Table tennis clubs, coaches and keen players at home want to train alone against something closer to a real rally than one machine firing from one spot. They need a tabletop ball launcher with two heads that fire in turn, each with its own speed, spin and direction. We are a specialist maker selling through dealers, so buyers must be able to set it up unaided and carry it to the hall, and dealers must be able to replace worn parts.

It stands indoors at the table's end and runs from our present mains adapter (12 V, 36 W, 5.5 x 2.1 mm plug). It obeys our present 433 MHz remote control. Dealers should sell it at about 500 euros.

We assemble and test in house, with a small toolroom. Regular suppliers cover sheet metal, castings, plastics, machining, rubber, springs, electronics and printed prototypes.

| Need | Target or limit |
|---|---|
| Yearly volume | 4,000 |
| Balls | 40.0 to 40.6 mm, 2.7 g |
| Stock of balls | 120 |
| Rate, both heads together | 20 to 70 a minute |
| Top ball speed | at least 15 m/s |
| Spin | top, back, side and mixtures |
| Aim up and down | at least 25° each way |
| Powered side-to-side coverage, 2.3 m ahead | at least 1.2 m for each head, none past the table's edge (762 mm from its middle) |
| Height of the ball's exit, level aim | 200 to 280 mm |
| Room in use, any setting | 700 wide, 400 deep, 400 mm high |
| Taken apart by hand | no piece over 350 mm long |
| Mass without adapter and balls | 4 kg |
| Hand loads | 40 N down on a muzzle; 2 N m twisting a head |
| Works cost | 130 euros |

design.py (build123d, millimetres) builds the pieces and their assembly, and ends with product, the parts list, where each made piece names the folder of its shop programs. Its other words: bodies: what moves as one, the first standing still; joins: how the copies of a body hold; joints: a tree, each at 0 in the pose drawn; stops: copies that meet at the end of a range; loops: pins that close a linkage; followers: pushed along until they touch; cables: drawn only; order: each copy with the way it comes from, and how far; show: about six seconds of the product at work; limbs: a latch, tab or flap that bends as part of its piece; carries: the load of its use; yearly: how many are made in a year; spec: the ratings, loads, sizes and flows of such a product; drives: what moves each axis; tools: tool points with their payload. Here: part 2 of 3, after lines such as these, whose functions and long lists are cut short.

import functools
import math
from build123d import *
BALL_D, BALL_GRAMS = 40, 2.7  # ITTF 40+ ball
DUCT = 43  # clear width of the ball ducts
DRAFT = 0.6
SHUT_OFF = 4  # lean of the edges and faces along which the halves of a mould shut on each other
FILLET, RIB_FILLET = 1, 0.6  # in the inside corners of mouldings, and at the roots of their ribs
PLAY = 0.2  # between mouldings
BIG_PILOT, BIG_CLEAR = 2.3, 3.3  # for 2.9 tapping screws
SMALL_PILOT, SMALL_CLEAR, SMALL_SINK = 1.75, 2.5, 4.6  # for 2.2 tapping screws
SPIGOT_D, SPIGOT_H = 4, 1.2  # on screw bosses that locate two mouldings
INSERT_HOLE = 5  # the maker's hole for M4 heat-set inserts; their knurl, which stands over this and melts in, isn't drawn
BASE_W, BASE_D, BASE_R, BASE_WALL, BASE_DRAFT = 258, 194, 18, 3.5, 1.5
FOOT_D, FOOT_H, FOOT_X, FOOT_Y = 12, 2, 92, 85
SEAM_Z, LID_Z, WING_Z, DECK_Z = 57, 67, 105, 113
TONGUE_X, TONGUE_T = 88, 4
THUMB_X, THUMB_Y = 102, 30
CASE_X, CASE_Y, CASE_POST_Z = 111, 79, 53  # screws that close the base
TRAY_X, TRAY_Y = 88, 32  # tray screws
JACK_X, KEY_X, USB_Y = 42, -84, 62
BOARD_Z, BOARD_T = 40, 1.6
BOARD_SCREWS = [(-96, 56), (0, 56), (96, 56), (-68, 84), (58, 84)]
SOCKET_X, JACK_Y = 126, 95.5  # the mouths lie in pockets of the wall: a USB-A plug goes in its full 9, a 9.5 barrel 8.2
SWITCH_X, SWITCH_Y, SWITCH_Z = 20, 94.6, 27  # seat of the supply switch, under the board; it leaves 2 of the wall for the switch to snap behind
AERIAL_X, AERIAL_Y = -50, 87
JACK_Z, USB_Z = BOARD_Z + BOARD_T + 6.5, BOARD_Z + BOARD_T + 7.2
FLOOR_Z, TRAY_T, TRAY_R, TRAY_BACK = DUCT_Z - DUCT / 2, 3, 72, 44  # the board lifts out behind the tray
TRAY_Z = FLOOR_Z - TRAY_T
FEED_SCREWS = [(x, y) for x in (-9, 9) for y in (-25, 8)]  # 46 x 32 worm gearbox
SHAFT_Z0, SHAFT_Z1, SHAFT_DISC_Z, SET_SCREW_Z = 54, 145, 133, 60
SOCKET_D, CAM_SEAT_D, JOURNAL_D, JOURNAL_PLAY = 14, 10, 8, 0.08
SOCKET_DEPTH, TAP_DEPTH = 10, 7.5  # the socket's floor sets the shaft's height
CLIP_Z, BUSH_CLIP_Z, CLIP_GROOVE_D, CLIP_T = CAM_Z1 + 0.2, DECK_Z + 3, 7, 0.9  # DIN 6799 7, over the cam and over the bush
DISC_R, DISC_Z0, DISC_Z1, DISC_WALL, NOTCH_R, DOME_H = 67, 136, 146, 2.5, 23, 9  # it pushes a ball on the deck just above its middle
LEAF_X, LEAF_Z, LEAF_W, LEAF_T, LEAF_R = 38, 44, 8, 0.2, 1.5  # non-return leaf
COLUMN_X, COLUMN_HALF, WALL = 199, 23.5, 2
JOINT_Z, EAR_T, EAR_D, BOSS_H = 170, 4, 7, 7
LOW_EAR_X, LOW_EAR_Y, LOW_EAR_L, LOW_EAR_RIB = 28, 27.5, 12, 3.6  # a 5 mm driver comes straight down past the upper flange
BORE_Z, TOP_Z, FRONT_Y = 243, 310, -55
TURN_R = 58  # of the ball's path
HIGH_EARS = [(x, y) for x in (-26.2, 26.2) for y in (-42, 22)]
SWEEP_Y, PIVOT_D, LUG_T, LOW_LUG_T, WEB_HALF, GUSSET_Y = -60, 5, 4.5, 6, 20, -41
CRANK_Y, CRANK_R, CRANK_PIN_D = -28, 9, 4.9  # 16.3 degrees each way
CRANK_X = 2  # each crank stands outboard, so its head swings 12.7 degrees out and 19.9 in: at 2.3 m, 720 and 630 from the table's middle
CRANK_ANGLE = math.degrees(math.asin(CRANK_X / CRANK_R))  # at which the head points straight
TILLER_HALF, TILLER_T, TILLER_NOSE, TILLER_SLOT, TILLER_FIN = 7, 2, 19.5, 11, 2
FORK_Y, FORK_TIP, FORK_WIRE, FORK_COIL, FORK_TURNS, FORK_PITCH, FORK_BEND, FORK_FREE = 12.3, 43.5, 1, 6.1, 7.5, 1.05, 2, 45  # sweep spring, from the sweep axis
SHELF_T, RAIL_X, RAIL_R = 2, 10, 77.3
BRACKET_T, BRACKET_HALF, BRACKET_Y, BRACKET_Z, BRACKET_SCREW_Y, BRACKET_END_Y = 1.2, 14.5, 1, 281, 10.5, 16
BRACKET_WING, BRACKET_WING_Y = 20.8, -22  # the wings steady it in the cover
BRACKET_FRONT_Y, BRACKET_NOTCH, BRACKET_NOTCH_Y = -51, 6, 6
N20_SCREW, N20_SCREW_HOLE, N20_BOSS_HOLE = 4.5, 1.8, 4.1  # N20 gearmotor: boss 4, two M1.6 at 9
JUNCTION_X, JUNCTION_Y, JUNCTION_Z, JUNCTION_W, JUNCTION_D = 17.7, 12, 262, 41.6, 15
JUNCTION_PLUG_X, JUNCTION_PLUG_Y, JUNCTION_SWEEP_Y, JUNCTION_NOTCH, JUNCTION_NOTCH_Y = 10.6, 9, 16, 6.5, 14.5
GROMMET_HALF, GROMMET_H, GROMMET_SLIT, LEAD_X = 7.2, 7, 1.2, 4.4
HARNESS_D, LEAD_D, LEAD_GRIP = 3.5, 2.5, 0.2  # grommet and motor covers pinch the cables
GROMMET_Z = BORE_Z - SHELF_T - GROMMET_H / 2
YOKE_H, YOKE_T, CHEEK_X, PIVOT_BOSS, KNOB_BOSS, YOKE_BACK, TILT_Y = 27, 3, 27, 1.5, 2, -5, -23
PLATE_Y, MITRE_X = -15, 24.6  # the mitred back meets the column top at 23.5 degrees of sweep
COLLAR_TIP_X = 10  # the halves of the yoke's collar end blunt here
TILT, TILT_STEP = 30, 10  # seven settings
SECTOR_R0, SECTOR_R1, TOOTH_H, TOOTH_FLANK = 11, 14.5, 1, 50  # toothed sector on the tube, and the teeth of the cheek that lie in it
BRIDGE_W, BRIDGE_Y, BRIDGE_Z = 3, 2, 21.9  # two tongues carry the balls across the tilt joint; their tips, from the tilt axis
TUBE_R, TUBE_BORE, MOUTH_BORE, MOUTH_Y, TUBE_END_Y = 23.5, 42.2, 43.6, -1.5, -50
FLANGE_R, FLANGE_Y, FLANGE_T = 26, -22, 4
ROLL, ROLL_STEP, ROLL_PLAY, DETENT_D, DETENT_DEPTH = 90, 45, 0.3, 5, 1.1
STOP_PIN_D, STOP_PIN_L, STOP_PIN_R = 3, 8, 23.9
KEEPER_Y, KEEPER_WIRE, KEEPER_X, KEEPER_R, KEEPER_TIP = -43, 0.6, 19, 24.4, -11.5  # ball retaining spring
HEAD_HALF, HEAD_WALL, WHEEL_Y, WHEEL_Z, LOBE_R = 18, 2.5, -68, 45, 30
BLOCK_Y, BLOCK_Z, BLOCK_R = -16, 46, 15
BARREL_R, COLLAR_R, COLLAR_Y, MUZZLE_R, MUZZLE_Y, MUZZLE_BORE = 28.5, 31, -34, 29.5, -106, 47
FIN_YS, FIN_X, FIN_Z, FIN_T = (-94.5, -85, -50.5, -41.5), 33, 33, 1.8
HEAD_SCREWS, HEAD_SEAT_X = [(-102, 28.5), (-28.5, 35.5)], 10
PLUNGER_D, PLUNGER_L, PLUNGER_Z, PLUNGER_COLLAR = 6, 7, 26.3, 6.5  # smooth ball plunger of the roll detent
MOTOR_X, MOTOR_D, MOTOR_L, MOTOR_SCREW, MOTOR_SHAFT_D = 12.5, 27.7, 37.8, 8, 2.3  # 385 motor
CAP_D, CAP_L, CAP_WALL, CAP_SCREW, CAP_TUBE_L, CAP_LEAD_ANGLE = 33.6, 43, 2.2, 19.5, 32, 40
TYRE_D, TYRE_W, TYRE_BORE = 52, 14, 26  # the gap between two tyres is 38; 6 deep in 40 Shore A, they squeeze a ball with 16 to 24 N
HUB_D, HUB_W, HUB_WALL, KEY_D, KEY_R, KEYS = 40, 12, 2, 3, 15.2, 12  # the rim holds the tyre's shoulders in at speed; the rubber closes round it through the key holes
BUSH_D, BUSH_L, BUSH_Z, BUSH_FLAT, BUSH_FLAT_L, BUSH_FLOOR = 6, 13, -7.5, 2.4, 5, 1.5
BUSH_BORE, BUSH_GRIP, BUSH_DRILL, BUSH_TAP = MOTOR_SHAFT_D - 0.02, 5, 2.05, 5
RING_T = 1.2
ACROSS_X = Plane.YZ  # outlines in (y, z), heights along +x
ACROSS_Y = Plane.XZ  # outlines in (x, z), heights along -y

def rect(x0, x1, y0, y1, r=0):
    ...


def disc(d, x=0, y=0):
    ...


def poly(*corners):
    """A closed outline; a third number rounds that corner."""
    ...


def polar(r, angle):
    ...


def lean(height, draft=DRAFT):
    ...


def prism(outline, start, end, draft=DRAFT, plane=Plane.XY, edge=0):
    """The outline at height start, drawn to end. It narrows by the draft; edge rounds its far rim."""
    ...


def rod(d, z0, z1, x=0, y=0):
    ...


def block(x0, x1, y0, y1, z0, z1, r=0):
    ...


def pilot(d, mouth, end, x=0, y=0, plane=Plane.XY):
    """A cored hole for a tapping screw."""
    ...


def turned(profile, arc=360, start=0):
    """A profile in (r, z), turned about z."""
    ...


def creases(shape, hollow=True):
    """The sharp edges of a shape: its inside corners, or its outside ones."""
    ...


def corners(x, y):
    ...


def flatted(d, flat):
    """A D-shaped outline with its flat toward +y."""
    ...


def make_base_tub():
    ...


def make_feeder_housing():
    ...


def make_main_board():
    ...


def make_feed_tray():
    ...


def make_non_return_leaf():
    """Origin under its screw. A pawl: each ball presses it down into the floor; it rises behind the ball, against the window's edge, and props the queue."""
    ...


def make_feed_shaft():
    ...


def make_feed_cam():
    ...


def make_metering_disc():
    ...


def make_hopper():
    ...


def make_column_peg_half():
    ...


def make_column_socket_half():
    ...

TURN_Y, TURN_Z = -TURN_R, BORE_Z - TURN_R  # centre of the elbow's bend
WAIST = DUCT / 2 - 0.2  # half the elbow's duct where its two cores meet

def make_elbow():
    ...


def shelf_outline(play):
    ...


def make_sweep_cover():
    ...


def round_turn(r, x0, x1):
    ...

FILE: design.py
def make_ball_guide():
    """Two rails and a hood turn the rising balls forward; its shelf is clamped between elbow and cover."""
    under, hood_r, half = BORE_Z - SHELF_T, TURN_R + DUCT / 2, WAIST - 0.4
    with BuildPart() as guide:
        add(prism(shelf_outline(0), under, BORE_Z, 0))
        add(round_turn(hood_r + WALL, -half, half) & prism(rect(-half, half, FRONT_Y + 4, 5), under, TOP_Z, 0))  # hood
        for side in (-1, 1):
            x = side * JUNCTION_X
            add(prism(rect(x - 0.8, x + 0.8, -24, JUNCTION_Y), BORE_Z - 1, JUNCTION_Z - 1.5))  # gusset of the hood
            add(prism(disc(5.6, x, JUNCTION_Y), BORE_Z - 1, JUNCTION_Z))
        add(round_turn(hood_r, -DUCT, DUCT), mode=Mode.SUBTRACT)
        add([prism(rect(x - 1.25, x + 1.25, -2, WAIST + 0.1), under, TURN_Z + 12) - round_turn(RAIL_R, -DUCT, DUCT) for x in (-RAIL_X, RAIL_X)])  # rails
        fillet([e for e in creases(guide.part) if e.length > 9 and e.geom_type != GeomType.CIRCLE and e.bounding_box().min.Y < 0], RIB_FILLET)  # roots of gussets and rails
        for side in (-1, 1):
            x = side * RAIL_X
            add(prism(disc(6.4, x, BRACKET_SCREW_Y), under, under - 8.5))
            add(pilot(BIG_PILOT, BORE_Z, under - 7.2, x, BRACKET_SCREW_Y), mode=Mode.SUBTRACT)
            add([pilot(SMALL_PILOT, JUNCTION_Z, JUNCTION_Z - 8, side * JUNCTION_X, JUNCTION_Y), pilot(2.6, under, JUNCTION_Z - 9.5, side * JUNCTION_X, JUNCTION_Y)], mode=Mode.SUBTRACT)
        add([block(-6.2, 6.2, 4, 2 * COLUMN_HALF, under, BORE_Z, 2), block(-GROMMET_HALF - 1.3, GROMMET_HALF + 1.3, WAIST - 1.8, 2 * COLUMN_HALF, under, BORE_Z)], mode=Mode.SUBTRACT)  # open to the rear for the leads and their grommet
    return guide.part


def make_motor_bracket():
    t = BRACKET_T
    with BuildPart() as bracket:
        with BuildSketch(ACROSS_X):
            with BuildLine():
                FilletPolyline((BRACKET_END_Y, BORE_Z + t / 2), (BRACKET_Y + t / 2, BORE_Z + t / 2), (BRACKET_Y + t / 2, BRACKET_Z - t / 2), (BRACKET_FRONT_Y, BRACKET_Z - t / 2), radius=1.5 * t)
            trace(line_width=t)
        extrude(amount=BRACKET_HALF, both=True)
        fillet(bracket.edges().filter_by(Axis.Z).group_by(Axis.Y)[-1], 2)
        add(block(-BRACKET_WING, BRACKET_WING, BRACKET_FRONT_Y, BRACKET_WING_Y, BRACKET_Z - t, BRACKET_Z, 2))
        with BuildSketch(Plane.XY.offset(BORE_Z)):
            with Locations((-RAIL_X, BRACKET_SCREW_Y), (RAIL_X, BRACKET_SCREW_Y)):
                Circle(BIG_CLEAR / 2)
            with Locations((0, BRACKET_END_Y)):
                RectangleRounded(2 * BRACKET_NOTCH, 2 * (BRACKET_END_Y - BRACKET_NOTCH_Y), 2)  # way for the leads
        extrude(amount=t, mode=Mode.SUBTRACT)
        with BuildSketch(Plane.XY.offset(BRACKET_Z)), Locations((0, CRANK_Y)):
            SlotCenterToCenter(2 * CRANK_X, N20_BOSS_HOLE)  # one place of the gearmotor for each side
            with GridLocations(2 * CRANK_X, 2 * N20_SCREW, 2, 2):
                Circle(N20_SCREW_HOLE / 2)
        extrude(amount=-t, mode=Mode.SUBTRACT)
    return bracket.part


CRANK_Z = BRACKET_Z - 10  # the end of the gearmotor's shaft


def make_sweep_crank():
    """Pressed on with a blade anvil in the open gearbox, behind the output gear."""
    with BuildPart() as crank:
        add(prism(rect(-4, 4, -4, CRANK_R + 3.2, 3.9), 0, 2.5))
        add(prism(disc(7), 2.5, 7))
        add(prism(disc(CRANK_PIN_D, 0, CRANK_R), 0, -YOKE_T - 0.3, 0))
        chamfer(crank.edges().sort_by(Axis.Z)[0], 0.4)
        add(prism(flatted(2.97, 0.99), 0, 7, 0), mode=Mode.SUBTRACT)  # pressed on the 3 mm D shaft
    return crank.part


JUNCTION_OUTLINE = [(side * x, y) for side in (1, -1) for x, y in [(JUNCTION_W / 2, -JUNCTION_D / 2), (JUNCTION_W / 2, JUNCTION_D / 2), (JUNCTION_NOTCH, JUNCTION_D / 2),
                                                                   (JUNCTION_NOTCH, JUNCTION_NOTCH_Y - JUNCTION_Y + 1), (JUNCTION_NOTCH - 1, JUNCTION_NOTCH_Y - JUNCTION_Y)][::side]]


def make_junction_board():
    """The leads come up through its notch to the sockets on its top."""
    with BuildPart() as board:
        with BuildSketch():
            add(poly(*JUNCTION_OUTLINE))
            with GridLocations(2 * JUNCTION_X, 0, 2, 1):
                Circle(1.2, mode=Mode.SUBTRACT)
        extrude(amount=BOARD_T)
    return board.part


def make_cable_grommet():
    """Origin in the middle of the elbow's rear wall. The harness and both wheel leads, with their plugs on, are pressed in through its slits; the cover holds it down."""
    low, top = -GROMMET_H / 2, GROMMET_H / 2 + SHELF_T
    with BuildPart() as grommet:
        add(prism(rect(-GROMMET_HALF, GROMMET_HALF, low, top), -3.7, 1.1, 0, ACROSS_Y))
        add([prism(rect(-GROMMET_HALF - 1.1, GROMMET_HALF + 1.1, low - 1.2, top, 0.6), start, end, 0, ACROSS_Y) for start, end in ((1.1, 2.5), (-3.7, -5.1))])
        for x, d in ((-LEAD_X, LEAD_D), (0, HARNESS_D), (LEAD_X, LEAD_D)):
            add([prism(outline, -6, 3, 0, ACROSS_Y) for outline in (disc(d - LEAD_GRIP, x), rect(x - GROMMET_SLIT / 2, x + GROMMET_SLIT / 2, 0, top))], mode=Mode.SUBTRACT)
    return grommet.part


# ---- yoke: origin on the sweep axis at bore height ----
CHEEK_OUT, LUG_X, LUG_OUT, LUG_HALF, PAD_D, PAD_X = CHEEK_X + YOKE_T, 21.6, 25.4, 9, 10, CHEEK_X - 0.1
CLAMP_X, CLAMP_GAP = 25.7, 0.1  # the tube's right pad, and its gap to the cheek's land, which the lock knob closes
MITRE = [(MITRE_X, YOKE_BACK), (4, 2.7), (-4, 2.7), (-MITRE_X, YOKE_BACK)]
TILLER_Z = YOKE_H - YOKE_T + 0.1 + TILLER_T
FORK_Z, FORK_RISE, FORK_DROP_Y = TILLER_Z + FORK_WIRE / 2, FORK_TURNS * FORK_PITCH, TILLER_NOSE - TILLER_FIN


def cheek_hole(side):
    """Right: lock knob. Left: shoulder screw."""
    return disc(4.3 if side > 0 else 5.2, TILT_Y)


def tooth(y0, y1):
    """The V that the cheek's ridge and the sector's grooves share, along y."""
    half = lean(2 * TOOTH_H, 90 - TOOTH_FLANK)
    return prism(poly((CHEEK_X - TOOTH_H, 0), (CHEEK_X + TOOTH_H, -half), (CHEEK_X + TOOTH_H, half)), -y0, -y1, 0, ACROSS_Y)


def make_yoke():
    back, plate, front = YOKE_BACK - 2.5, YOKE_H - YOKE_T, TILT_Y - SECTOR_R1
    wide, inside = rect(-CHEEK_OUT - 2, CHEEK_OUT + 2, -YOKE_H, YOKE_H), CHEEK_X - lean(back - TILT_Y)
    cheeks = poly((5, -YOKE_H), (5, YOKE_H), (TILT_Y, YOKE_H), (TILT_Y - 10.5, 0, 14), (TILT_Y, -YOKE_H)) + disc(2 * SECTOR_R1, TILT_Y)
    with BuildPart() as yoke:
        add([prism(wide, 0, 1 - front, plane=ACROSS_Y), prism(wide, 0, -4, plane=ACROSS_Y)])
        add(prism(poly((-CHEEK_OUT, front - 1), (CHEEK_OUT, front - 1), (CHEEK_OUT, YOKE_BACK), *MITRE, (-CHEEK_OUT, YOKE_BACK)), -YOKE_H, YOKE_H, 0), mode=Mode.INTERSECT)
        add(prism(cheeks, -CHEEK_OUT, CHEEK_OUT, 0, ACROSS_X), mode=Mode.INTERSECT)
        add(prism(rect(-inside, inside, -plate, plate), -back, 1 - front, -DRAFT, ACROSS_Y), mode=Mode.SUBTRACT)  # room for the tube
        add(prism(rect(-inside, inside, -2 * YOKE_H, 2 * YOKE_H), -back, 1 - front, -DRAFT, ACROSS_Y) & block(-DUCT, DUCT, 2 * TILT_Y, PLATE_Y, -DUCT, DUCT), mode=Mode.SUBTRACT)
        add(prism(rect(-DUCT, DUCT, -plate, plate), -YOKE_BACK, -4, -DRAFT, ACROSS_Y), mode=Mode.SUBTRACT)
        add(prism(disc(DUCT + 4.4) & rect(-DUCT, DUCT, -20, 20), -YOKE_BACK, -4, plane=ACROSS_Y) & prism(poly(*MITRE), -YOKE_H, YOKE_H, 0))  # collar, mitred for the sweep
        add(prism(rect(-COLLAR_TIP_X, COLLAR_TIP_X, -DUCT / 2, DUCT / 2), -YOKE_BACK, -4, -DRAFT, ACROSS_Y), mode=Mode.SUBTRACT)
        land = CLAMP_X + CLAMP_GAP - lean(back - TILT_Y)
        add(prism(rect(land, CHEEK_OUT - 1, -PAD_D / 2, PAD_D / 2), -back, PAD_D / 2 - TILT_Y, plane=ACROSS_Y, edge=0.3))  # the knob clamps this land on the tube's pad and insert
        # The right cheek is a spring: with the knob loose, its three teeth click over the tube's sector and hold the head; the knob locks them in
        ridge = tooth(TILT_Y, front - 1).rotate(Axis((CHEEK_X - TOOTH_H, TILT_Y - SECTOR_R0, 0), (0, 0, 1)), 0.8)
        radial, root = (ridge & prism(cheeks, 0, CHEEK_OUT, 0, ACROSS_X)).solid(), SECTOR_R0 - 0.5
        add(radial)
        for way in (-1, 1):  # the outer teeth run straight back into the land, and their outer flanks straight forward, so that the core draws along the bore
            straight = ridge.moved(Pos(0, 0, way * lean(root, TILT_STEP)))
            add([straight & radial.rotate(Axis((0, TILT_Y, 0), (-1, 0, 0)), way * TILT_STEP),
                 straight & block(0, CHEEK_OUT, TILT_Y - root - 0.2, TILT_Y, -YOKE_H, YOKE_H)])
        for side, length in ((-1, LOW_LUG_T), (1, LUG_T)):
            tip, edge = TILT_Y + BRIDGE_Y, YOKE_H - 1
            add(prism(poly((back, side * (DUCT / 2 + 0.1)), (tip, side * BRIDGE_Z), (tip + lean(edge - BRIDGE_Z, TILT), side * edge), (back, side * (edge + 0.2))), -BRIDGE_W, BRIDGE_W, 0, ACROSS_X)
                & prism(rect(-BRIDGE_W / 2, BRIDGE_W / 2, -DUCT, DUCT), -back, -TILT_Y, plane=ACROSS_Y))  # tongue; its tip is the tilt stop
            add(prism(disc(PIVOT_D), side * (YOKE_H - 1), side * (YOKE_H + length + 0.5), 0, edge=1))
            face, proud = side * CHEEK_OUT, side * (CHEEK_OUT + (KNOB_BOSS if side > 0 else PIVOT_BOSS))
            add(prism(disc(13, TILT_Y), face, proud, plane=ACROSS_X))  # pivot boss
            with BuildSketch(ACROSS_X.offset(face)) as ribs:  # scallops and ribs
                with Locations((TILT_Y, 0)):
                    Circle(15.5)
                    Circle(14.2, mode=Mode.SUBTRACT)
                    Circle(8)
                    with PolarLocations(8.4, 7, -60, 120, endpoint=True):
                        Circle(1.2, mode=Mode.SUBTRACT)
                add(rect(TILT_Y - 20, TILT_Y - 2, -YOKE_H, YOKE_H), mode=Mode.SUBTRACT)
                add([rect(y0, YOKE_BACK, z - 0.6, z + 0.6) for y0, height in ((TILT_Y + 2, YOKE_H - 2), (TILT_Y + 9, 12)) for z in (-height, height)])
                add(rect(YOKE_BACK - 1.2, YOKE_BACK, 1.4 - YOKE_H, YOKE_H - 1.4))
            extrude(ribs.sketch, amount=side * 0.8)
        nose, nose_top, post_top = (FORK_COIL - FORK_WIRE) / 2 + 0.04, TILLER_Z + FORK_WIRE + 0.3, BRACKET_Z - BRACKET_T - BORE_Z - 0.6
        add(prism(poly((-TILLER_HALF, 0), (TILLER_HALF, 0), (nose + 1.5, TILLER_NOSE, 1), (-nose - 1.5, TILLER_NOSE, 1)), plate, TILLER_Z, 0)
            & prism(rect(-DUCT, DUCT, plate + 0.05, DUCT), 0, -DUCT, 0.5, ACROSS_Y))  # tiller, with the post and the nose of the sweep spring
        add(prism(disc(FORK_COIL - FORK_WIRE - 0.2, 0, FORK_Y), TILLER_Z, post_top, 0.5, edge=0.6))
        add(block(-nose, nose, FORK_DROP_Y - TILLER_FIN / 2, TILLER_NOSE, TILLER_Z, nose_top))
        add(prism(rect(-nose, nose, FORK_DROP_Y - TILLER_FIN / 2, FORK_DROP_Y + TILLER_FIN / 2), nose_top, post_top, 0.5, edge=0.6))  # fin on the nose: the spring's stepped leg lies against it, and can't roll
        add(prism(disc(DUCT), -back, -5, -DRAFT, ACROSS_Y), mode=Mode.SUBTRACT)
        add([prism(cheek_hole(side), 0, side * 2 * CHEEK_X, 0, ACROSS_X) for side in (-1, 1)], mode=Mode.SUBTRACT)
    return yoke.part


def make_sweep_spring():
    """The fork that the crank's pin runs in. Its legs grip the tiller's nose and its fin with 0.05 N m, and so carry the 0.07 N m of the sweep (the coil lies nearer to the pin than the axis does).
    A hand on the head spreads them until the yoke meets the column top: the pin then bears 9 N, the gearbox 0.09 N m, and the wire 1300 MPa."""
    half, top = FORK_COIL / 2, FORK_Z + FORK_RISE
    with BuildPart() as spring:
        with BuildSketch(Plane.XY.offset(TILLER_Z)), Locations((0, FORK_Y)):  # the turns are drawn as a tube
            Circle(half + FORK_WIRE / 2 + 0.02)
            Circle(half - FORK_WIRE / 2 - 0.02, mode=Mode.SUBTRACT)
        extrude(amount=FORK_RISE + FORK_WIRE + 0.02)
        add(prism(disc(FORK_WIRE, half, FORK_Z + 0.01), -FORK_Y, -FORK_TIP, 0, ACROSS_Y))
        with BuildLine(ACROSS_X.offset(-half)) as leg:
            FilletPolyline((FORK_Y, top), (FORK_DROP_Y, top), (FORK_DROP_Y, FORK_Z), (FORK_TIP, FORK_Z), radius=FORK_BEND)
        with BuildSketch(Wire(leg.edges()).location_at(0)):
            Circle(FORK_WIRE / 2)
        sweep(path=Wire(leg.edges()))
    return spring.part


# ---- tilt tube and head: origin where the tilt axis crosses the bore ----
STOP_Y = HEAD_SCREWS[1][0]
SECTOR_SPAN = TILT + 1.5 * TILT_STEP  # each way; one groove more than the settings at each end, so that all three teeth always mesh
SECTOR_HALF = polar(SECTOR_R1, SECTOR_SPAN)[1] + 0.2  # of the block that backs the sector
SLOT_Y = BRIDGE_Y * math.cos(math.radians(TILT)) - BRIDGE_Z * math.sin(math.radians(TILT))  # the yoke's tongues meet the slots' ends here


def make_tilt_tube():
    rear, front = FLANGE_Y + FLANGE_T / 2, FLANGE_Y - FLANGE_T / 2
    with BuildPart() as tube:
        add([prism(disc(2 * TUBE_R), -rear, -MOUTH_Y, plane=ACROSS_Y), prism(disc(2 * TUBE_R), -front, -TUBE_END_Y, plane=ACROSS_Y)])
        add(prism(disc(2 * FLANGE_R), -front, -rear, plane=ACROSS_Y))  # the head turns on this flange
        for angle in range(90 - ROLL, 91 + ROLL, ROLL_STEP):  # roll notches
            add(prism(disc(DETENT_D + 0.2, *polar(FLANGE_R - DETENT_DEPTH + DETENT_D / 2 + 0.1, angle)), -front, -rear, -DRAFT, ACROSS_Y), mode=Mode.SUBTRACT)
        for side in (-1, 1):
            add(prism(rect(side * LUG_X, side * CHEEK_OUT, -LUG_HALF, LUG_HALF), MOUTH_Y + 3, -SECTOR_R1, plane=ACROSS_Y) & prism(disc(2 * SECTOR_R1), -LUG_OUT, LUG_OUT, 0, ACROSS_X))  # pivot lug
            add(prism(rect(BLOCK_Y + 1.2, MOUTH_Y, -SECTOR_HALF, SECTOR_HALF), side * (LUG_X - 2), side * LUG_OUT, 0, ACROSS_X))
            add(prism(rect(STOP_Y - 2, STOP_Y + 2, STOP_PIN_D / 2, STOP_PIN_D / 2 + 3), side * (TUBE_R - 1), side * FLANGE_R, 0, ACROSS_X))  # roll stop
            add(prism(rect(KEEPER_Y - 0.6, KEEPER_Y + 0.6, -TUBE_R, TUBE_R), side * (KEEPER_X - KEEPER_WIRE / 2), side * FLANGE_R, 0, ACROSS_X), mode=Mode.SUBTRACT)  # slot of the retaining spring
        add(prism(disc(PAD_D), -LUG_OUT, -PAD_X, 0, ACROSS_X))  # bears on the left cheek
        add(prism(disc(PAD_D), LUG_OUT, CLAMP_X, 0, ACROSS_X))  # bears on the right cheek's land
        span = polar(2 * SECTOR_R1, 180 - SECTOR_SPAN)
        add(prism((disc(2 * SECTOR_R1) - disc(2 * SECTOR_R0)) & poly((0, 0), span, (span[0], -span[1])), LUG_OUT, CHEEK_X, 0, ACROSS_X))  # sector, with a groove for each tilt setting and one more at each end
        add([tooth(1 - SECTOR_R0, -SECTOR_R1 - 1).rotate(Axis.X, angle) for angle in range(-TILT - TILT_STEP, TILT + TILT_STEP + 1, TILT_STEP)], mode=Mode.SUBTRACT)
        flare = math.degrees(math.atan2((MOUTH_BORE - TUBE_BORE) / 2, MOUTH_Y - front))
        add([prism(disc(TUBE_BORE), -front, end, -draft, ACROSS_Y) for end, draft in ((-MOUTH_Y, flare), (-TUBE_END_Y, DRAFT))], mode=Mode.SUBTRACT)
        add(prism(rect(-BRIDGE_W / 2 - PLAY, BRIDGE_W / 2 + PLAY, -DUCT, DUCT), -SLOT_Y, 0, -DRAFT, ACROSS_Y), mode=Mode.SUBTRACT)  # slots for the yoke's tongues
        add(prism(disc(INSERT_HOLE), -CHEEK_X, CHEEK_X, 0, ACROSS_X), mode=Mode.SUBTRACT)
    return tube.part


KEEPER_BEND = 3
KEEPER_TURN = math.degrees(math.acos((KEEPER_X - KEEPER_BEND) / (KEEPER_R - KEEPER_BEND)))


def make_retaining_spring():
    """A wire bow over the tube, shut in by the head; its legs reach into the bore and hold the next ball back from the wheels."""
    knee = Vector(polar(KEEPER_R - KEEPER_BEND, KEEPER_TURN))  # centre of the bend between leg and bow
    bow = Vector(polar(KEEPER_R, KEEPER_TURN))
    with BuildPart() as spring:
        with BuildLine(ACROSS_Y) as wire:
            RadiusArc((-bow.X, bow.Y), (bow.X, bow.Y), KEEPER_R)
            for side in (-1, 1):
                RadiusArc((side * bow.X, bow.Y), (side * KEEPER_X, knee.Y), side * KEEPER_BEND)
                Line((side * KEEPER_X, knee.Y), (side * KEEPER_X, KEEPER_TIP))
        with BuildSketch(Wire(wire.edges()).location_at(0)):
            Circle(KEEPER_WIRE / 2)
        sweep(path=Wire(wire.edges()))
    return spring.part


def half_round(r, y0, y1, draft=1):
    """Half a round about the bore, with draft on its ends."""
    return prism(disc(2 * r), -y1 - 1, -y0 + 1, 0, ACROSS_Y) & prism(rect(y0, y1, -r - 2, r + 2), 0, r + 1, draft, ACROSS_X)


@functools.cache
def head_body(inset):
    top, edge = HEAD_HALF - inset, 4 - inset
    with BuildPart() as body:
        add(prism(rect(WHEEL_Y - LOBE_R + inset, WHEEL_Y + LOBE_R - inset, inset - WHEEL_Z - LOBE_R, WHEEL_Z + LOBE_R - inset, LOBE_R - 2 - inset), 0, top, 1, ACROSS_X, edge))
        add(prism(rect(WHEEL_Y, BLOCK_Y - inset, inset - BLOCK_Z, BLOCK_Z - inset, BLOCK_R - inset), 0, top, 1, ACROSS_X, edge))
        add(half_round(BARREL_R - inset, MUZZLE_Y + 0.3 + inset, COLLAR_Y + 5))
        add(half_round(COLLAR_R - inset, COLLAR_Y + inset, BLOCK_Y + 0.3 - 1.3 * inset))
    return body.part

def make_head_shell():
    """The +x half. The other half is the same moulding, turned about the bore."""
    inside, seat = HEAD_HALF - HEAD_WALL, PLUNGER_Z + PLUNGER_L
    with BuildPart() as frames:  # ribs inside
        add(prism(rect(FLANGE_Y + FLANGE_T / 2 + 0.35, BLOCK_Y, -FLANGE_R - 2, FLANGE_R + 2), 0, COLLAR_R, -0.5, ACROSS_X) & head_body(1))  # thrust ring
        for y, half, reach in ((FLANGE_Y - FLANGE_T / 2 - 1.1, 1, FLANGE_R + 2), (WHEEL_Y + LOBE_R + 1, 1.1, BARREL_R + 1)):  # flange keeper, front journal
            add(prism(rect(y - half, y + half, -reach, reach), COLLAR_R, 0, 0.5, ACROSS_X) & head_body(1))
        add((prism(rect(KEEPER_Y - 1.2, KEEPER_Y + 1.2, -BARREL_R, BARREL_R), COLLAR_R, 0, 0.5, ACROSS_X) & head_body(1))
            - prism(disc(2 * KEEPER_R + KEEPER_WIRE + 0.7), -KEEPER_Y - 2, -KEEPER_Y + 2, 0, ACROSS_Y))  # shuts the retaining spring in
        for side in (-1, 1):
            for z0, z1 in ((FLANGE_R + 0.5, FLANGE_R + 2.5), (seat - 2.4, seat + 1.2)):
                add(prism(rect(STOP_Y - 4, BLOCK_Y, side * z0, side * z1), 0, inside + 1, -0.5, ACROSS_X) & head_body(1))  # cradles of detent and stop pin
    with BuildPart() as shell:
        add([head_body(0), half_round(MUZZLE_R, MUZZLE_Y, WHEEL_Y - LOBE_R + 1)])
        bulge = (FIN_Z ** 2 + (FIN_X - HEAD_HALF) ** 2) / (2 * (FIN_X - HEAD_HALF))
        for y in FIN_YS:
            add(prism(disc(2 * bulge, FIN_X - bulge), -y - FIN_T, -y + FIN_T, 0, ACROSS_Y) & prism(rect(y - FIN_T / 2 - 0.1, y + FIN_T / 2 + 0.1, -BLOCK_Z, BLOCK_Z), HEAD_HALF - 1.5, FIN_X + 1, plane=ACROSS_X))
        (ear_y, ear_z), _ = HEAD_SCREWS
        for side in (-1, 1):
            add(prism(poly((MUZZLE_Y + 0.1, side * (ear_z - 6)), (MUZZLE_Y + 0.1, side * (ear_z + 3.8), 3.5), (ear_y + 5, side * (ear_z + 3.8)), (ear_y + 5, side * (ear_z - 6))), 0, HEAD_HALF - 1.5, 1, ACROSS_X))
        add(head_body(HEAD_WALL), mode=Mode.SUBTRACT)
        add(frames.part)
        add(prism(disc(MOTOR_D + 5.2, WHEEL_Y, WHEEL_Z), inside + 1, MOTOR_X - HEAD_WALL, plane=ACROSS_X))  # motor seat
        for side in (-1, 1):
            add(prism(rect(WHEEL_Y + side * 13, WHEEL_Y + side * (CAP_SCREW + 2.7), WHEEL_Z - 2.7, WHEEL_Z + 2.7, 2.6), inside + 1, MOTOR_X - HEAD_WALL, plane=ACROSS_X))
            add(pilot(SMALL_PILOT, HEAD_HALF, MOTOR_X - HEAD_WALL, WHEEL_Y + side * CAP_SCREW, WHEEL_Z, ACROSS_X), mode=Mode.SUBTRACT)
            add(prism(disc(2.8, WHEEL_Y, WHEEL_Z + side * MOTOR_SCREW), HEAD_HALF, 0, 0, ACROSS_X), mode=Mode.SUBTRACT)
            add(prism(disc(4, WHEEL_Y + side * 9, WHEEL_Z), HEAD_HALF, 0, 0, ACROSS_X), mode=Mode.SUBTRACT)  # air for the motor
            add(prism(disc(6.8, STOP_Y, side * HEAD_SCREWS[1][1]), 0, inside + 1, -DRAFT, ACROSS_X))
        add([prism(disc(MOTOR_D + 0.4, WHEEL_Y, WHEEL_Z), MOTOR_X, HEAD_HALF, -1, ACROSS_X), prism(disc(10.1, WHEEL_Y, WHEEL_Z), HEAD_HALF, 0, 0, ACROSS_X)], mode=Mode.SUBTRACT)
        add([prism(disc(2 * TUBE_R + ROLL_PLAY), -FLANGE_Y, end, plane=ACROSS_Y) for end in (-BLOCK_Y - 2, -WHEEL_Y - LOBE_R + 2)], mode=Mode.SUBTRACT)  # runs on the tube, and follows its draft
        add(prism(disc(MUZZLE_BORE), -MUZZLE_Y + 1, -MUZZLE_Y - 4, 0, ACROSS_Y), mode=Mode.SUBTRACT)
        for side in (-1, 1):  # half pockets of detent and stop pin
            add([prism(disc(d + 0.1, 0, FLANGE_Y), side * (FLANGE_R + 0.1), side * end, 0) for d, end in ((PLUNGER_D, seat), (PLUNGER_COLLAR, PLUNGER_Z + 1.1))], mode=Mode.SUBTRACT)
            add(prism(disc(STOP_PIN_D + 0.1, 0, STOP_Y), side * FLANGE_R, side * (STOP_PIN_R + STOP_PIN_L), 0), mode=Mode.SUBTRACT)
        for y, z in HEAD_SCREWS:  # screws go in at the end without a motor; a spigot on each boss locates the halves
            add(prism(disc(SPIGOT_D, y, z), 0, -SPIGOT_H, 5, ACROSS_X))
            add([pilot(SMALL_PILOT, -SPIGOT_H, HEAD_SEAT_X, y, z, ACROSS_X), pilot(SMALL_CLEAR + 0.1, 0, HEAD_SEAT_X, y, -z, ACROSS_X), prism(disc(SPIGOT_D + 0.15, y, -z), 0, SPIGOT_H + PLAY, 5, ACROSS_X)], mode=Mode.SUBTRACT)
            add([prism(disc(SMALL_SINK, y, side * z), HEAD_SEAT_X, HEAD_HALF + 1, -DRAFT, ACROSS_X) for side in (-1, 1)], mode=Mode.SUBTRACT)
        fillet([e for e in creases(shell.part) if e.length > 25 and e.geom_type == GeomType.ELLIPSE], RIB_FILLET)  # where ribs, fins and end walls meet the barrel
        fillet([e for e in creases(shell.part).filter_by(Axis.Y) if e.length > 5 and abs(e.center().X - HEAD_HALF) < 0.01 and e.center().Y < COLLAR_Y], RIB_FILLET)  # and where the side does
    return shell.part


def lead_outlet():
    half, foot = (LEAD_D - LEAD_GRIP) / 2, CAP_TUBE_L + 2
    return (prism(rect(0, CAP_D, -half, half), foot, CAP_L + 1, -DRAFT) & prism(rect(14.1, CAP_D, -CAP_D, CAP_D), foot, CAP_L + 1, -SHUT_OFF)).solid().rotate(Axis.Z, CAP_LEAD_ANGLE)


def make_motor_cover():
    with BuildPart() as cover:
        add(prism(disc(CAP_D), 0, CAP_L, edge=1.5))
        for side in (-1, 1):  # screw tubes
            add(prism(poly((side * 15, -3.9), (side * (CAP_SCREW + 3.9), -3.9, 3.8), (side * (CAP_SCREW + 3.9), 3.9, 3.8), (side * 15, 3.9)), 0, CAP_TUBE_L))
        add(prism(rect(15, CAP_D / 2 + 3, -2.9, 2.9, 1.5), 0, CAP_TUBE_L).rotate(Axis.Z, CAP_LEAD_ANGLE))  # rib under the lead's outlet
        add(prism(disc(CAP_D - 2 * CAP_WALL), 0, CAP_L - CAP_WALL, edge=CAP_WALL / 2), mode=Mode.SUBTRACT)
        add(prism(rect(12, CAP_D / 2 + 1.4, -1.3, 1.3, 0.8), 0, CAP_TUBE_L - CAP_WALL).rotate(Axis.Z, CAP_LEAD_ANGLE), mode=Mode.SUBTRACT)
        add(lead_outlet(), mode=Mode.SUBTRACT)
        with GridLocations(2 * CAP_SCREW, 0, 2, 1):
            add([prism(disc(SMALL_CLEAR), 0, 2.5, 0), prism(disc(SMALL_SINK - 0.1), 2.5, CAP_TUBE_L, -0.5)], mode=Mode.SUBTRACT)
    return cover.part


def make_spin_ring():
    """Its face is printed WAIT UNTIL WHEELS STOP in white, 3 high, one word between two ticks, twice round."""
    with BuildPart() as ring:
        Cylinder(MUZZLE_R - 0.8, RING_T, align=(Align.CENTER, Align.CENTER, Align.MIN))
        Cylinder(MUZZLE_BORE / 2, 2 * RING_T, mode=Mode.SUBTRACT)
        with Locations((0, 0, RING_T)), PolarLocations((MUZZLE_R + MUZZLE_BORE / 2) / 2 - 0.4, 360 // ROLL_STEP):
            Box(3.2, 1, 0.5, mode=Mode.SUBTRACT)  # ticks all round, one roll step apart
    return ring.part


def make_wheel_hub():
    """It slides onto the bush's flat and is held by one screw, so that a worn wheel comes off and bares the motor's screws."""
    rim, half, web, boss, end = HUB_D / 2, HUB_W / 2, HUB_WALL / 2, BUSH_D / 2 + 1.6, BUSH_Z - BUSH_FLOOR
    with BuildPart() as hub:
        add(turned(poly((0, end), (boss, end), (boss + 0.1, -web), (rim - HUB_WALL, -web), (rim - HUB_WALL + 0.1, -half), (rim - 0.1, -half), (rim, -web),
                        (rim - 0.1, half), (rim - HUB_WALL + 0.1, half), (rim - HUB_WALL, web), (boss + 0.1, web), (boss, 2.5), (0, 2.5))))
        with PolarLocations(KEY_R, KEYS):
            Cylinder(KEY_D / 2, HUB_W, mode=Mode.SUBTRACT)
        key = prism(rect(-BUSH_D, BUSH_D, BUSH_FLAT, BUSH_D), BUSH_Z, BUSH_Z + BUSH_FLAT_L - 0.3)
        add([prism(disc(BUSH_D), BUSH_Z, half, -0.55) - key, rod(2.7, end, BUSH_Z)], mode=Mode.SUBTRACT)  # the screw draws the bush's end into the narrow end of the bore
        add(prism(disc(BUSH_D), 2, half, -45), mode=Mode.SUBTRACT)  # lead-in
    return hub.part


def tyre_ring():
    half = TYRE_W / 2
    return turned(poly((TYRE_BORE / 2, 3 - half), (HUB_D / 2 - HUB_WALL, -half), (TYRE_D / 2, -half, 1), (TYRE_D / 2, half, 1), (HUB_D / 2 - HUB_WALL, half), (TYRE_BORE / 2, half - 3)))


def make_tyre():
    """Cured on the primed hub."""
    with BuildPart() as tyre:
        add(tyre_ring())
        add(make_wheel_hub(), mode=Mode.SUBTRACT)
    return tyre.part


def make_wheel_bush():
    """Brass, pressed onto the loose motor's shaft up to the step in its bore, with the shaft's far end on an anvil. It passes through the shell with the motor."""
    with BuildPart() as bush:
        Cylinder(BUSH_D / 2, BUSH_L, align=(Align.CENTER, Align.CENTER, Align.MIN))
        chamfer(bush.edges().filter_by(GeomType.CIRCLE), 0.3)
        add([rod(BUSH_DRILL, 0, BUSH_L), rod(BUSH_BORE, BUSH_L - BUSH_GRIP, BUSH_L), rod(2.5, 0, BUSH_TAP)], mode=Mode.SUBTRACT)  # M2.5 in the outer end
        add(block(-BUSH_D, BUSH_D, BUSH_FLAT, BUSH_D, 0, BUSH_FLAT_L), mode=Mode.SUBTRACT)
    return bush.part


DETENT_Z = FLANGE_R - DETENT_DEPTH + DETENT_D / 2


# ---- bought parts ----
def pan_screw(d, length, head, height, pointed=False):
    tip = [(0.1 * d, -length), (d / 2, 0.8 * d - length)] if pointed else [(0.38 * d, -length), (d / 2, 0.12 * d - length)]
    with BuildPart() as screw:
        add(turned(poly((0, -length), *tip, (d / 2, 0), (head / 2, 0), (head / 2, height, 0.55 * height), (0, height))))
        with Locations((0, 0, height)), PolarLocations(0, 2, 0, 180):
            Box(0.55 * head, 0.13 * head, height, mode=Mode.SUBTRACT)  # cross recess
    return screw.part


def tapping_screw(d, length):
    return pan_screw(d, length, 1.9 * d, 0.83 * d, pointed=True)


def knurled_screw(head, height, length):
    with BuildPart() as screw:
        add(turned(poly((0, -length), (1.6, -length), (2, 0.4 - length), (2, 0), (head / 2 - 0.6, 0), (head / 2, 0.6), (head / 2, height - 0.6), (head / 2 - 0.6, height), (0, height))))
        with BuildSketch(), PolarLocations(head / 2 + 0.1, 20):
            Rectangle(0.6, 0.6, rotation=45)
        extrude(amount=height, mode=Mode.SUBTRACT)
    return screw.part


def sleeve(d, bore, z0, z1):
    with BuildPart() as part:
        add(rod(d, z0, z1))
        add(rod(bore, z0, z1), mode=Mode.SUBTRACT)
    return part.part


def ball(d):
    with BuildPart() as part:
        Sphere(d / 2)
    return part.part


def make_foot():
    with BuildPart() as foot:
        add(prism(disc(FOOT_D), 0, -FOOT_H, 25))
    return foot.part


def make_set_screw():
    with BuildPart() as screw:
        add(turned(poly((0, -4), (1.5, -4), (2, -3.5), (2, 0), (0, 0))))
        with BuildSketch():
            RegularPolygon(1, 6, major_radius=False)
        extrude(amount=-1.6, mode=Mode.SUBTRACT)
    return screw.part


def make_shaft_clip():
    with BuildPart() as clip:
        add(sleeve(14, CLIP_GROOVE_D, 0, CLIP_T))
        add(prism(poly((0, -2.9), (2, -2.9), (8, -3.3), (8, 3.3), (2, 2.9), (0, 2.9)), 0, CLIP_T, 0), mode=Mode.SUBTRACT)
    return clip.part


def make_shaft_bush():
    with BuildPart() as bush:
        add([sleeve(12, JOURNAL_D + 0.02, -6, 0), sleeve(16, JOURNAL_D + 0.02, 0, 2)])
    return bush.part


SHOULDER_L, PIVOT_THREAD = YOKE_T + PIVOT_BOSS + 0.5, 4


def make_pivot_screw():
    with BuildPart() as screw:
        add([rod(8.5, 0, 2.2), rod(5, -SHOULDER_L, 0), rod(4, -SHOULDER_L - PIVOT_THREAD, -SHOULDER_L)])
        with BuildSketch(Plane.XY.offset(2.2)):
            RegularPolygon(1.25, 6, major_radius=False)
        extrude(amount=-2, mode=Mode.SUBTRACT)
    return screw.part


def make_detent_plunger():
    """Its mouth is at z = 0, the ball stands out toward -z."""
    with BuildPart() as body:
        add([rod(PLUNGER_D, 0, PLUNGER_L), rod(PLUNGER_COLLAR, 0, 1)])
        add(rod(DETENT_D + 0.04, 0, PLUNGER_L - 0.5), mode=Mode.SUBTRACT)
    return body.part


def make_feed_motor():
    """46 x 32 worm gearbox with its 24 mm motor toward -y; the face is at z = 0."""
    with BuildPart() as motor:
        add([block(-16, 16, -31.5, 14.5, -25, 0, 3), rod(10, 0, 0.8)])
        add([prism(disc(24.4, 0, -12.5), 31.5, 62.5, 0, ACROSS_Y, 1.5), prism(disc(9.8, 0, -12.5), 62.5, 64.9, 0, ACROSS_Y)])
        add([block(x - 0.25, x + 0.25, -70.5, -62, -13.9, -11.1) for x in (-8, 8)])  # tags
        add([rod(6.1, -23, 1), *[rod(3, -5, 0, x, y) for x, y in FEED_SCREWS]], mode=Mode.SUBTRACT)
    return motor.part


def make_feed_motor_shaft():
    with BuildPart() as shaft:
        add(rod(5.97, -23, 14))
        add(block(-3, 3, 2.5, 4, 3, 14), mode=Mode.SUBTRACT)
    return shaft.part


def make_sweep_motor():
    """N20 gearmotor; the face is at z = 0."""
    with BuildPart() as motor:
        add([block(-6, 6, -5, 5, -1.5, 0), block(-6, 6, -5, 5, -9, -8), rod(2, -8, -1, 4.9, -3.9), rod(2, -8, -1, -4.9, 3.9), rod(5.8, -8.2, -5, -1.8, -1.8), rod(4, 0, 0.8)])
        add(prism(disc(12) & rect(-7, 7, -5, 5), -9, -24, 0))
        add(rod(5, -25, -24))
        with PolarLocations(0, 2):  # the tips of the 3 long tags are bent over outward, with the leads under them, and so clear the cover
            add([block(3.8, 4.2, -0.9, 0.9, -26, -24), block(3.8, 5.2, -0.9, 0.9, -26, -25.6)])
        add([rod(3.06, -2, 1), *[rod(1.6, -1.5, 0, x) for x in (-N20_SCREW, N20_SCREW)]], mode=Mode.SUBTRACT)
    return motor.part


def make_sweep_motor_shaft():
    with BuildPart() as shaft:
        add([rod(3, -4.5, 10), rod(7.4, -4.5, -1.7)])
        add(block(-2, 2, 1, 2, 1, 10), mode=Mode.SUBTRACT)
    return shaft.part


def make_wheel_motor():
    """385 can; the face is at z = 0, the can toward +z."""
    with BuildPart() as motor:
        add([prism(disc(MOTOR_D), 0, MOTOR_L, 0, edge=1), rod(10, -2, 0), rod(9, MOTOR_L, MOTOR_L + 2.5)])
        with PolarLocations(0, 2, CAP_LEAD_ANGLE):
            add(block(10.75, 11.25, -1.5, 1.5, MOTOR_L - 1, MOTOR_L + 5))  # tags
        add([rod(MOTOR_SHAFT_D + 0.04, -2, MOTOR_L + 2.5), *[rod(2.5, 0, 3, 0, y) for y in (-MOTOR_SCREW, MOTOR_SCREW)]], mode=Mode.SUBTRACT)
    return motor.part


def make_wheel_motor_shaft():
    with BuildPart() as shaft:
        add(rod(MOTOR_SHAFT_D, -12, MOTOR_L + 2.5))
    return shaft.part


PLUG_L = 31


def make_usb_socket():
    """Upright USB-A receptacle; origin in the middle of its mouth, which faces +x."""
    with BuildPart() as socket:
        add(block(-19.3, 0, -3.4, 3.4, -7.2, 7.2))
        add(block(-9, 0, -2.23, 2.23, -6, 6), mode=Mode.SUBTRACT)  # its springs grip the plug
    return socket.part


def make_usb_plug():
    with BuildPart() as plug:
        add(block(-12, 0, -2.25, 2.25, -6, 6))  # USB-A shell, 12 x 4.5
        add(prism(rect(-3.8, 3.8, -7.3, 7.3, 1.5), 0, 22, 0, ACROSS_X, 1.2))
        add(prism(disc(5.4), 22, PLUG_L, 0, ACROSS_X))
        add([prism(disc(7), x, x + 1.6, 0, ACROSS_X) for x in (22, 25, 28)])  # bend relief
    return plug.part


def make_power_jack():
    """5.5 x 2.1 barrel jack; origin in the middle of its mouth, which faces +y."""
    with BuildPart() as jack:
        add([block(-4.5, 4.5, -3.5, 0, -6.5, 4.5), block(-4.5, 4.5, -14, 0, -6.5, 0), prism(disc(8), 0, 14, 0, ACROSS_Y)])
        add(prism(disc(6.3) - disc(2), 0, 9.5, 0, ACROSS_Y), mode=Mode.SUBTRACT)
    return jack.part


def make_supply_switch():
    """Snap-in rocker; origin in the middle of its seat, its face toward +y. Its sprung flanks give way in the opening and spread behind the wall."""
    with BuildPart() as switch:
        add([block(-10.5, 10.5, 0, 1.5, -7.5, 7.5), block(-9.4, 9.4, -1.7, 0.5, -6.3, 6.3), block(-7.5, 7.5, -12.5, 0.5, -6.3, 6.3)])
        add([prism(poly((way * 7, -12.5), (way * 8.6, -12.5), (way * 10.2, -2.1), (way * 9.2, -2.1), (way * 7.9, -11), (way * 7, -11)), -3, 3, 0) for way in (-1, 1)])  # sprung flanks
        add(prism(poly((-8, 1), (8, 1), (8, 2), (0, 2.5), (-8, 5)), -5.5, 5.5, 0))  # rocker
        add([block(x - 0.4, x + 0.4, -20.5, -12, -2.4, 2.4) for x in (-3.5, 3.5)])  # tags
    return switch.part


def make_aerial():
    """Origin where its leg enters the board; the coil lies toward +x."""
    with BuildPart() as aerial:
        add(rod(0.9, -BOARD_T - 1, 10))
        add(prism(disc(5.6, -2.35, 10) - disc(3.8, -2.35, 10), -0.6, 28, 0, ACROSS_X))  # its turns are drawn as a tube
    return aerial.part


# ---- where the copies stand; A (left) comes before B, upper before lower ----
FLIP = Rot(0, 180, 0)
TO_X, TO_MINUS_X = ACROSS_X.location, Rot(0, 0, 180) * ACROSS_X.location
SIDES = [Rot(0, 0, 180), Location()]
TOPS = [Pos(-COLUMN_X, 0, 0), Pos(COLUMN_X, 0, 0)]
YOKES = [top * Pos(0, SWEEP_Y, BORE_Z) for top in TOPS]
HEADS = [yoke * Pos(0, TILT_Y, 0) for yoke in YOKES]
SHELLS = [head * Rot(0, turn, 0) for head in HEADS for turn in (0, 180)]
WHEELS = [shell * Pos(0, WHEEL_Y, WHEEL_Z) * TO_X for shell in SHELLS]
CRANKS = [(top * Pos(side * CRANK_X, CRANK_Y, 0), Rot(0, 0, side * CRANK_ANGLE)) for side, top in zip((-1, 1), TOPS)]  # axis, turn
SWEEP_MOTORS = [axis * Pos(0, 0, BRACKET_Z) * Rot(0, 0, 90) * FLIP for axis, _ in CRANKS]
HEAD_Y = SWEEP_Y + TILT_Y
GROMMET_Y = WAIST + 1.1
BOARD_TOP, JUNCTION_TOP = BOARD_Z + BOARD_T, JUNCTION_Z + BOARD_T

HEAP = [(1, 0, 0), (6, 57, 30), (6, 66, 0), (6, 79, 29), (6, 41, 31), (6, 97, 51), (1, 0, 0), (6, 100, 13), (6, 61, 1), (6, 101, 35),
        (6, 103, 56), (6, 41, 31), (1, 0, 0), (6, 80, 18), (6, 73, 46), (1, 107, 32), (1, 41, 4), (1, 62, 254)]  # rings of balls in the hopper: count, radius, first angle
MUZZLE_BALL = (-92.7, -6.15)  # lies between the lower tyre and the muzzle's lip


def heaped_balls():
    """Each ball drops until it lies on the disc or on the balls under it."""
    places = []
    for count, r, first in HEAP:
        for x, y in (polar(r, first + 360 * k / count) for k in range(count)):
            gaps = [(math.hypot(x - a, y - b), c) for a, b, c in places]
            places.append((x, y, max([DISC_Z1 + BALL_D / 2 + (0 if r else DOME_H)] + [z + math.sqrt(BALL_D ** 2 - gap ** 2) for gap, z in gaps if gap < BALL_D])))
    return places


HEAPED = heaped_balls()

if __name__ == "__main__":
    foot, peg_half, socket_half, elbow, sweep_cover = make_foot(), make_column_peg_half(), make_column_socket_half(), make_elbow(), make_sweep_cover()
    leaf, guide, bracket, crank, junction, grommet = make_non_return_leaf(), make_ball_guide(), make_motor_bracket(), make_sweep_crank(), make_junction_board(), make_cable_grommet()
    yoke, tube, keeper, shell, motor_cover, ring = make_yoke(), make_tilt_tube(), make_retaining_spring(), make_head_shell(), make_motor_cover(), make_spin_ring()
    hub, tyre, bush, fork, plunger = make_wheel_hub(), make_tyre(), make_wheel_bush(), make_sweep_spring(), make_detent_plunger()
    sweep_motor, sweep_shaft, wheel_motor, wheel_shaft = make_sweep_motor(), make_sweep_motor_shaft(), make_wheel_motor(), make_wheel_motor_shaft()
    usb_socket, usb_plug, pivot_screw, thumb_screw, lock_knob = make_usb_socket(), make_usb_plug(), make_pivot_screw(), knurled_screw(10, 9.5, 10), knurled_screw(11.5, 9.5, 10)
    long_insert, short_insert, stop_pin = sleeve(INSERT_HOLE, 4, -6, 0), sleeve(INSERT_HOLE, 4, -4, 0), rod(STOP_PIN_D, 0, STOP_PIN_L)
    big_long, big_short = tapping_screw(2.9, 9.5), tapping_screw(2.9, 6.5)
    small_long, small_middle, small, small_short = tapping_screw(2.2, 19), tapping_screw(2.2, 13), tapping_screw(2.2, 9.5), tapping_screw(2.2, 6.5)
    m3, m2_5, m1_6 = pan_screw(3, 6, 5.6, 2.4), pan_screw(2.5, 5, 5, 2.1), pan_screw(1.6, 2.5, 3.2, 1.3)
    clip, detent_ball, game_ball = make_shaft_clip(), ball(DETENT_D), ball(BALL_D)
    assembly = Compound(children=[
        make_base_tub(),  # Base tub-1
        *[Pos(x, y, FOOT_H) * foot for x, y in corners(FOOT_X, FOOT_Y)],  # Foot
        Pos(0, 0, BOARD_Z) * make_main_board(),  # Main board-1
        *[Pos(x, y, BOARD_TOP) * big_long for x, y in BOARD_SCREWS],  # Board screw
        *[Pos(way * SOCKET_X, USB_Y, USB_Z) * side * usb_socket for way, side in zip((-1, 1), SIDES)],  # USB socket
        *[Pos(way * BASE_W / 2, USB_Y, USB_Z) * side * usb_plug for way, side in zip((-1, 1), SIDES)],  # USB plug
        Pos(JACK_X, JACK_Y, JACK_Z) * make_power_jack(),  # Power jack-1
        Pos(SWITCH_X, SWITCH_Y, SWITCH_Z) * make_supply_switch(),  # Supply switch-1
        Pos(AERIAL_X, AERIAL_Y, BOARD_TOP) * make_aerial(),  # Aerial-1
        make_feed_tray(),  # Feed tray-1
        *[Pos(x, y, FLOOR_Z) * big_long for x, y in corners(TRAY_X, TRAY_Y)],  # Tray screw
        Pos(0, 0, TRAY_Z) * make_feed_motor(),  # Feed motor-1
        Pos(0, 0, TRAY_Z) * make_feed_motor_shaft(),  # Feed motor shaft-1
        *[Pos(x, y, FLOOR_Z) * m3 for x, y in FEED_SCREWS],  # Feed motor screw
        *[side * Pos(LEAF_X, 0, LEAF_Z) * Rot(0, 0, 180) * leaf for side in SIDES],  # Non-return leaf
        *[side * Pos(LEAF_X, 0, LEAF_Z - LEAF_T) * FLIP * big_short for side in SIDES],  # Leaf screw
        make_feed_shaft(),  # Feed shaft-1
        Pos(0, 6.5, SET_SCREW_Z) * Rot(-90, 0, 0) * make_set_screw(),  # Set screw-1
        make_feed_cam(),  # Feed cam-1
        *[Pos(0, 0, z + 0.05) * clip for z in (CLIP_Z, BUSH_CLIP_Z)],  # Shaft clip
        make_feeder_housing(),  # Feeder housing-1
        Pos(0, 0, DECK_Z) * make_shaft_bush(),  # Shaft bush-1
        *[Pos(x, y, WING_Z - TONGUE_T) * long_insert for x, y in corners(THUMB_X, THUMB_Y)],  # Column insert
        *[Pos(x, y, CASE_POST_Z - 2.5) * FLIP * big_long for x, y in corners(CASE_X, CASE_Y)],  # Case screw
        make_metering_disc(),  # Metering disc-1
        Pos(0, 0, SHAFT_Z1 + DISC_WALL) * pan_screw(3, 8, 5.6, 2.4),  # Disc screw-1
        make_hopper(),  # Hopper-1
        *[side * peg_half for side in SIDES],  # Column peg half
        *[side * socket_half for side in SIDES],  # Column socket half
        *[Pos(x, y, WING_Z) * thumb_screw for x, y in corners(THUMB_X, THUMB_Y)],  # Thumb screw
        *[top * elbow for top in TOPS],  # Elbow
        *[top * Pos(x, y, JOINT_Z + BOSS_H) * small_middle for top in TOPS for x, y in corners(LOW_EAR_X, LOW_EAR_Y)],  # Elbow screw
        *[top * Pos(0, GROMMET_Y, GROMMET_Z) * grommet for top in TOPS],  # Cable grommet
        *[top * guide for top in TOPS],  # Ball guide
        *[top * bracket for top in TOPS],  # Motor bracket
        *[top * Pos(x, BRACKET_SCREW_Y, BORE_Z + BRACKET_T) * big_long for top in TOPS for x in (-RAIL_X, RAIL_X)],  # Bracket screw
        *[place * sweep_motor for place in SWEEP_MOTORS],  # Sweep motor
        *[axis * Pos(0, 0, BRACKET_Z) * turn * FLIP * sweep_shaft for axis, turn in CRANKS],  # Sweep motor shaft
        *[place * Pos(x, 0, BRACKET_T) * m1_6 for place in SWEEP_MOTORS for x in (-N20_SCREW, N20_SCREW)],  # Sweep motor screw
        *[axis * Pos(0, 0, CRANK_Z) * turn * crank for axis, turn in CRANKS],  # Sweep crank
        *[top * Pos(0, JUNCTION_Y, JUNCTION_Z) * junction for top in TOPS],  # Junction board
        *[top * Pos(x, JUNCTION_Y, JUNCTION_TOP) * small_short for top in TOPS for x in (-JUNCTION_X, JUNCTION_X)],  # Junction screw
        *[top * sweep_cover for top in TOPS],  # Sweep cover
        *[top * Pos(x, y, BORE_Z + EAR_T) * small for top in TOPS for x, y in HIGH_EARS],  # Cover screw
        *[place * yoke for place in YOKES],  # Yoke
        *[place * fork for place in YOKES],  # Sweep spring
        *[head * tube for head in HEADS],  # Tilt tube
        *[head * place * short_insert for head in HEADS for place in (Pos(-PAD_X, 0, 0) * TO_MINUS_X, Pos(CLAMP_X, 0, 0) * TO_X)],  # Pivot insert
        *[head * Pos(-PAD_X - SHOULDER_L, 0, 0) * TO_MINUS_X * pivot_screw for head in HEADS],  # Pivot screw
        *[head * Pos(CHEEK_OUT + KNOB_BOSS, 0, 0) * TO_X * lock_knob for head in HEADS],  # Lock knob
        *[head * Pos(0, KEEPER_Y, 0) * keeper for head in HEADS],  # Retaining spring
        *[place * shell for place in SHELLS],  # Head shell
        *[place * Pos(HEAD_SEAT_X, y, -z) * TO_X * small_long for place in SHELLS for y, z in HEAD_SCREWS],  # Shell screw
        *[head * Pos(0, FLANGE_Y, DETENT_Z) * detent_ball for head in HEADS],  # Detent ball
        *[head * Pos(0, FLANGE_Y, PLUNGER_Z) * plunger for head in HEADS],  # Detent plunger
        *[head * Pos(0, STOP_Y, -STOP_PIN_R - STOP_PIN_L) * stop_pin for head in HEADS],  # Stop pin
        *[head * Pos(0, MUZZLE_Y - 0.02, 0) * Rot(90, 0, 0) * ring for head in HEADS],  # Spin ring
        *[place * Pos(0, 0, MOTOR_X) * wheel_motor for place in WHEELS],  # Wheel motor
        *[place * Pos(0, 0, MOTOR_X) * wheel_shaft for place in WHEELS],  # Wheel motor shaft
        *[place * Pos(0, y, MOTOR_X - HEAD_WALL) * FLIP * m2_5 for place in WHEELS for y in (-MOTOR_SCREW, MOTOR_SCREW)],  # Wheel motor screw
        *[place * Pos(0, 0, BUSH_Z) * bush for place in WHEELS],  # Wheel bush
        *[place * hub for place in WHEELS],  # Wheel hub
        *[place * tyre for place in WHEELS],  # Tyre
        *[place * Pos(0, 0, BUSH_Z - BUSH_FLOOR) * FLIP * m2_5 for place in WHEELS],  # Wheel screw
        *[place * Pos(0, 0, HEAD_HALF) * motor_cover for place in WHEELS],  # Motor cover
        *[place * Pos(x, 0, HEAD_HALF + 2.5) * small for place in WHEELS for x in (-CAP_SCREW, CAP_SCREW)],  # Motor cover screw
        *[head * Pos(0, *MUZZLE_BALL) * game_ball for head in HEADS],  # Muzzle ball
        *[Pos(*place) * game_ball for place in HEAPED],  # Hopper ball
    ])


# ---- the product ----
UP, DOWN, RIGHT, LEFT, REAR, FRONT = [0, 0, 1], [0, 0, -1], [1, 0, 0], [-1, 0, 0], [0, 1, 0], [0, -1, 0]
LANES = [(1, "A", -1), (2, "B", 1)]  # number, letter, side
BLACK = "#18181b plastic"
LOOSE = 540  # of a lock knob, to free the tilt


def made(name, material, finish, **more):
    return {name: {"folder": name.lower().replace(" ", "_").replace("-", "_"), "material": material, "finish": finish, **more}}


def bought(name, what, **more):
    return {name: {"bought": what, **more}}


def thread(male, d, pitch, start, end):
    return {"male": male, "d": d, "pitch": pitch, "from": list(start), "to": list(end)}


def copies(name, n, each):
    """The copies of a piece that belong to the n-th of several like units."""
    return [f"{name}-{each * (n - 1) + k + 1}" for k in range(each)]


def put(what, way=None, travel=30, **more):
    return {"put": [what] if isinstance(what, str) else what, **({"from": way, "travel": travel} if way else {}), **more}


def group(name, *steps):
    return {"group": name, "steps": list(steps)}


FEED_MOTOR = "DC worm gear motor JGY-370, 12 V, 50 rpm, 0.32 N m"
FEED_LIMIT = 0.4  # N m at the bridge's current limit; the motor alone stalls at 1.6
SWEEP_MOTOR = "micro metal gear motor N20, 12 V, 60 rpm"
WHEEL_MOTOR = "small brushed DC motor 385, 12 V, 15000 rpm"
PLUNGER = "smooth ball plunger with collar 6 x 7, stroke 1.6, stainless, 6 to 12 N"

PIECES = {
    **made("Base tub", "ABS", BLACK), **made("Feeder housing", "ABS", BLACK), **made("Feed tray", "ABS", BLACK),
    **made("Feed cam", "acetal (POM)", "white plastic"), **made("Metering disc", "PC", "clear"), **made("Hopper", "PC", "#54402f smoked translucent plastic"),
    **made("Feed shaft", "stainless steel 303", "stainless steel", threads=[thread(False, 3, 0.5, (0, 0, SHAFT_Z1), (0, 0, SHAFT_Z1 - TAP_DEPTH)), thread(False, 4, 0.7, (0, SOCKET_D / 2, SET_SCREW_Z), (0, 3, SET_SCREW_Z))]),
    **made("Non-return leaf", "stainless spring steel 301", "stainless steel", flexible=True),
    **made("Main board", "FR4", "green plastic"), **made("Junction board", "FR4", "green plastic"),
    **made("Column peg half", "ABS", BLACK), **made("Column socket half", "ABS", BLACK), **made("Elbow", "ABS", BLACK), **made("Sweep cover", "ABS", BLACK),
    **made("Ball guide", "ABS", BLACK), **made("Motor bracket", "galvanised steel DX51D", "zinc steel"), **made("Sweep crank", "acetal (POM)", "white plastic"),
    **made("Cable grommet", "rubber EPDM", "black rubber"), **made("Yoke", "PC", "clear"), **made("Tilt tube", "PC", "clear"),
    **made("Retaining spring", "spring steel", "steel", flexible=True), **made("Sweep spring", "spring steel", "steel", flexible=True),
    **made("Head shell", "ABS", BLACK), **made("Motor cover", "ABS", BLACK), **made("Spin ring", "ABS", BLACK),
    **made("Wheel hub", "PA6-GF30", "white plastic"), **made("Tyre", "rubber NR", "#f26a1b rubber"),
    **made("Wheel bush", "brass C360", "brass", threads=[thread(False, 2.5, 0.45, (0, 0, 0), (0, 0, BUSH_TAP))]),
    **bought("Feed motor", FEED_MOTOR, material="zinc alloy", finish="zinc alloy", grams=147, threads=[thread(False, 3, 0.5, (x, y, 0), (x, y, -5)) for x, y in FEED_SCREWS]),
    **bought("Feed motor shaft", FEED_MOTOR, material="steel", finish="steel", grams=8.6),
    **bought("Sweep motor", SWEEP_MOTOR, material="steel", finish="zinc steel", grams=8.5, threads=[thread(False, 1.6, 0.35, (x, 0, 0), (x, 0, -1.5)) for x in (-N20_SCREW, N20_SCREW)]),
    **bought("Sweep motor shaft", SWEEP_MOTOR, material="steel", finish="steel", grams=1.5),
    **bought("Wheel motor", WHEEL_MOTOR, material="steel", finish="zinc steel", grams=75, threads=[thread(False, 2.5, 0.45, (0, y, 0), (0, y, 3)) for y in (-MOTOR_SCREW, MOTOR_SCREW)]),
    **bought("Wheel motor shaft", WHEEL_MOTOR, material="steel", finish="steel", grams=1.7),
    **bought("Detent plunger", PLUNGER, material="stainless steel 303", finish="stainless steel", grams=0.6),
    **bought("Detent ball", PLUNGER, material="hardened steel", finish="steel", grams=0.5),
    **bought("Shaft bush", "flanged sintered bush 8 x 12 x 8, flange 16 x 2", material="sintered bronze", finish="bronze", grams=4.6),
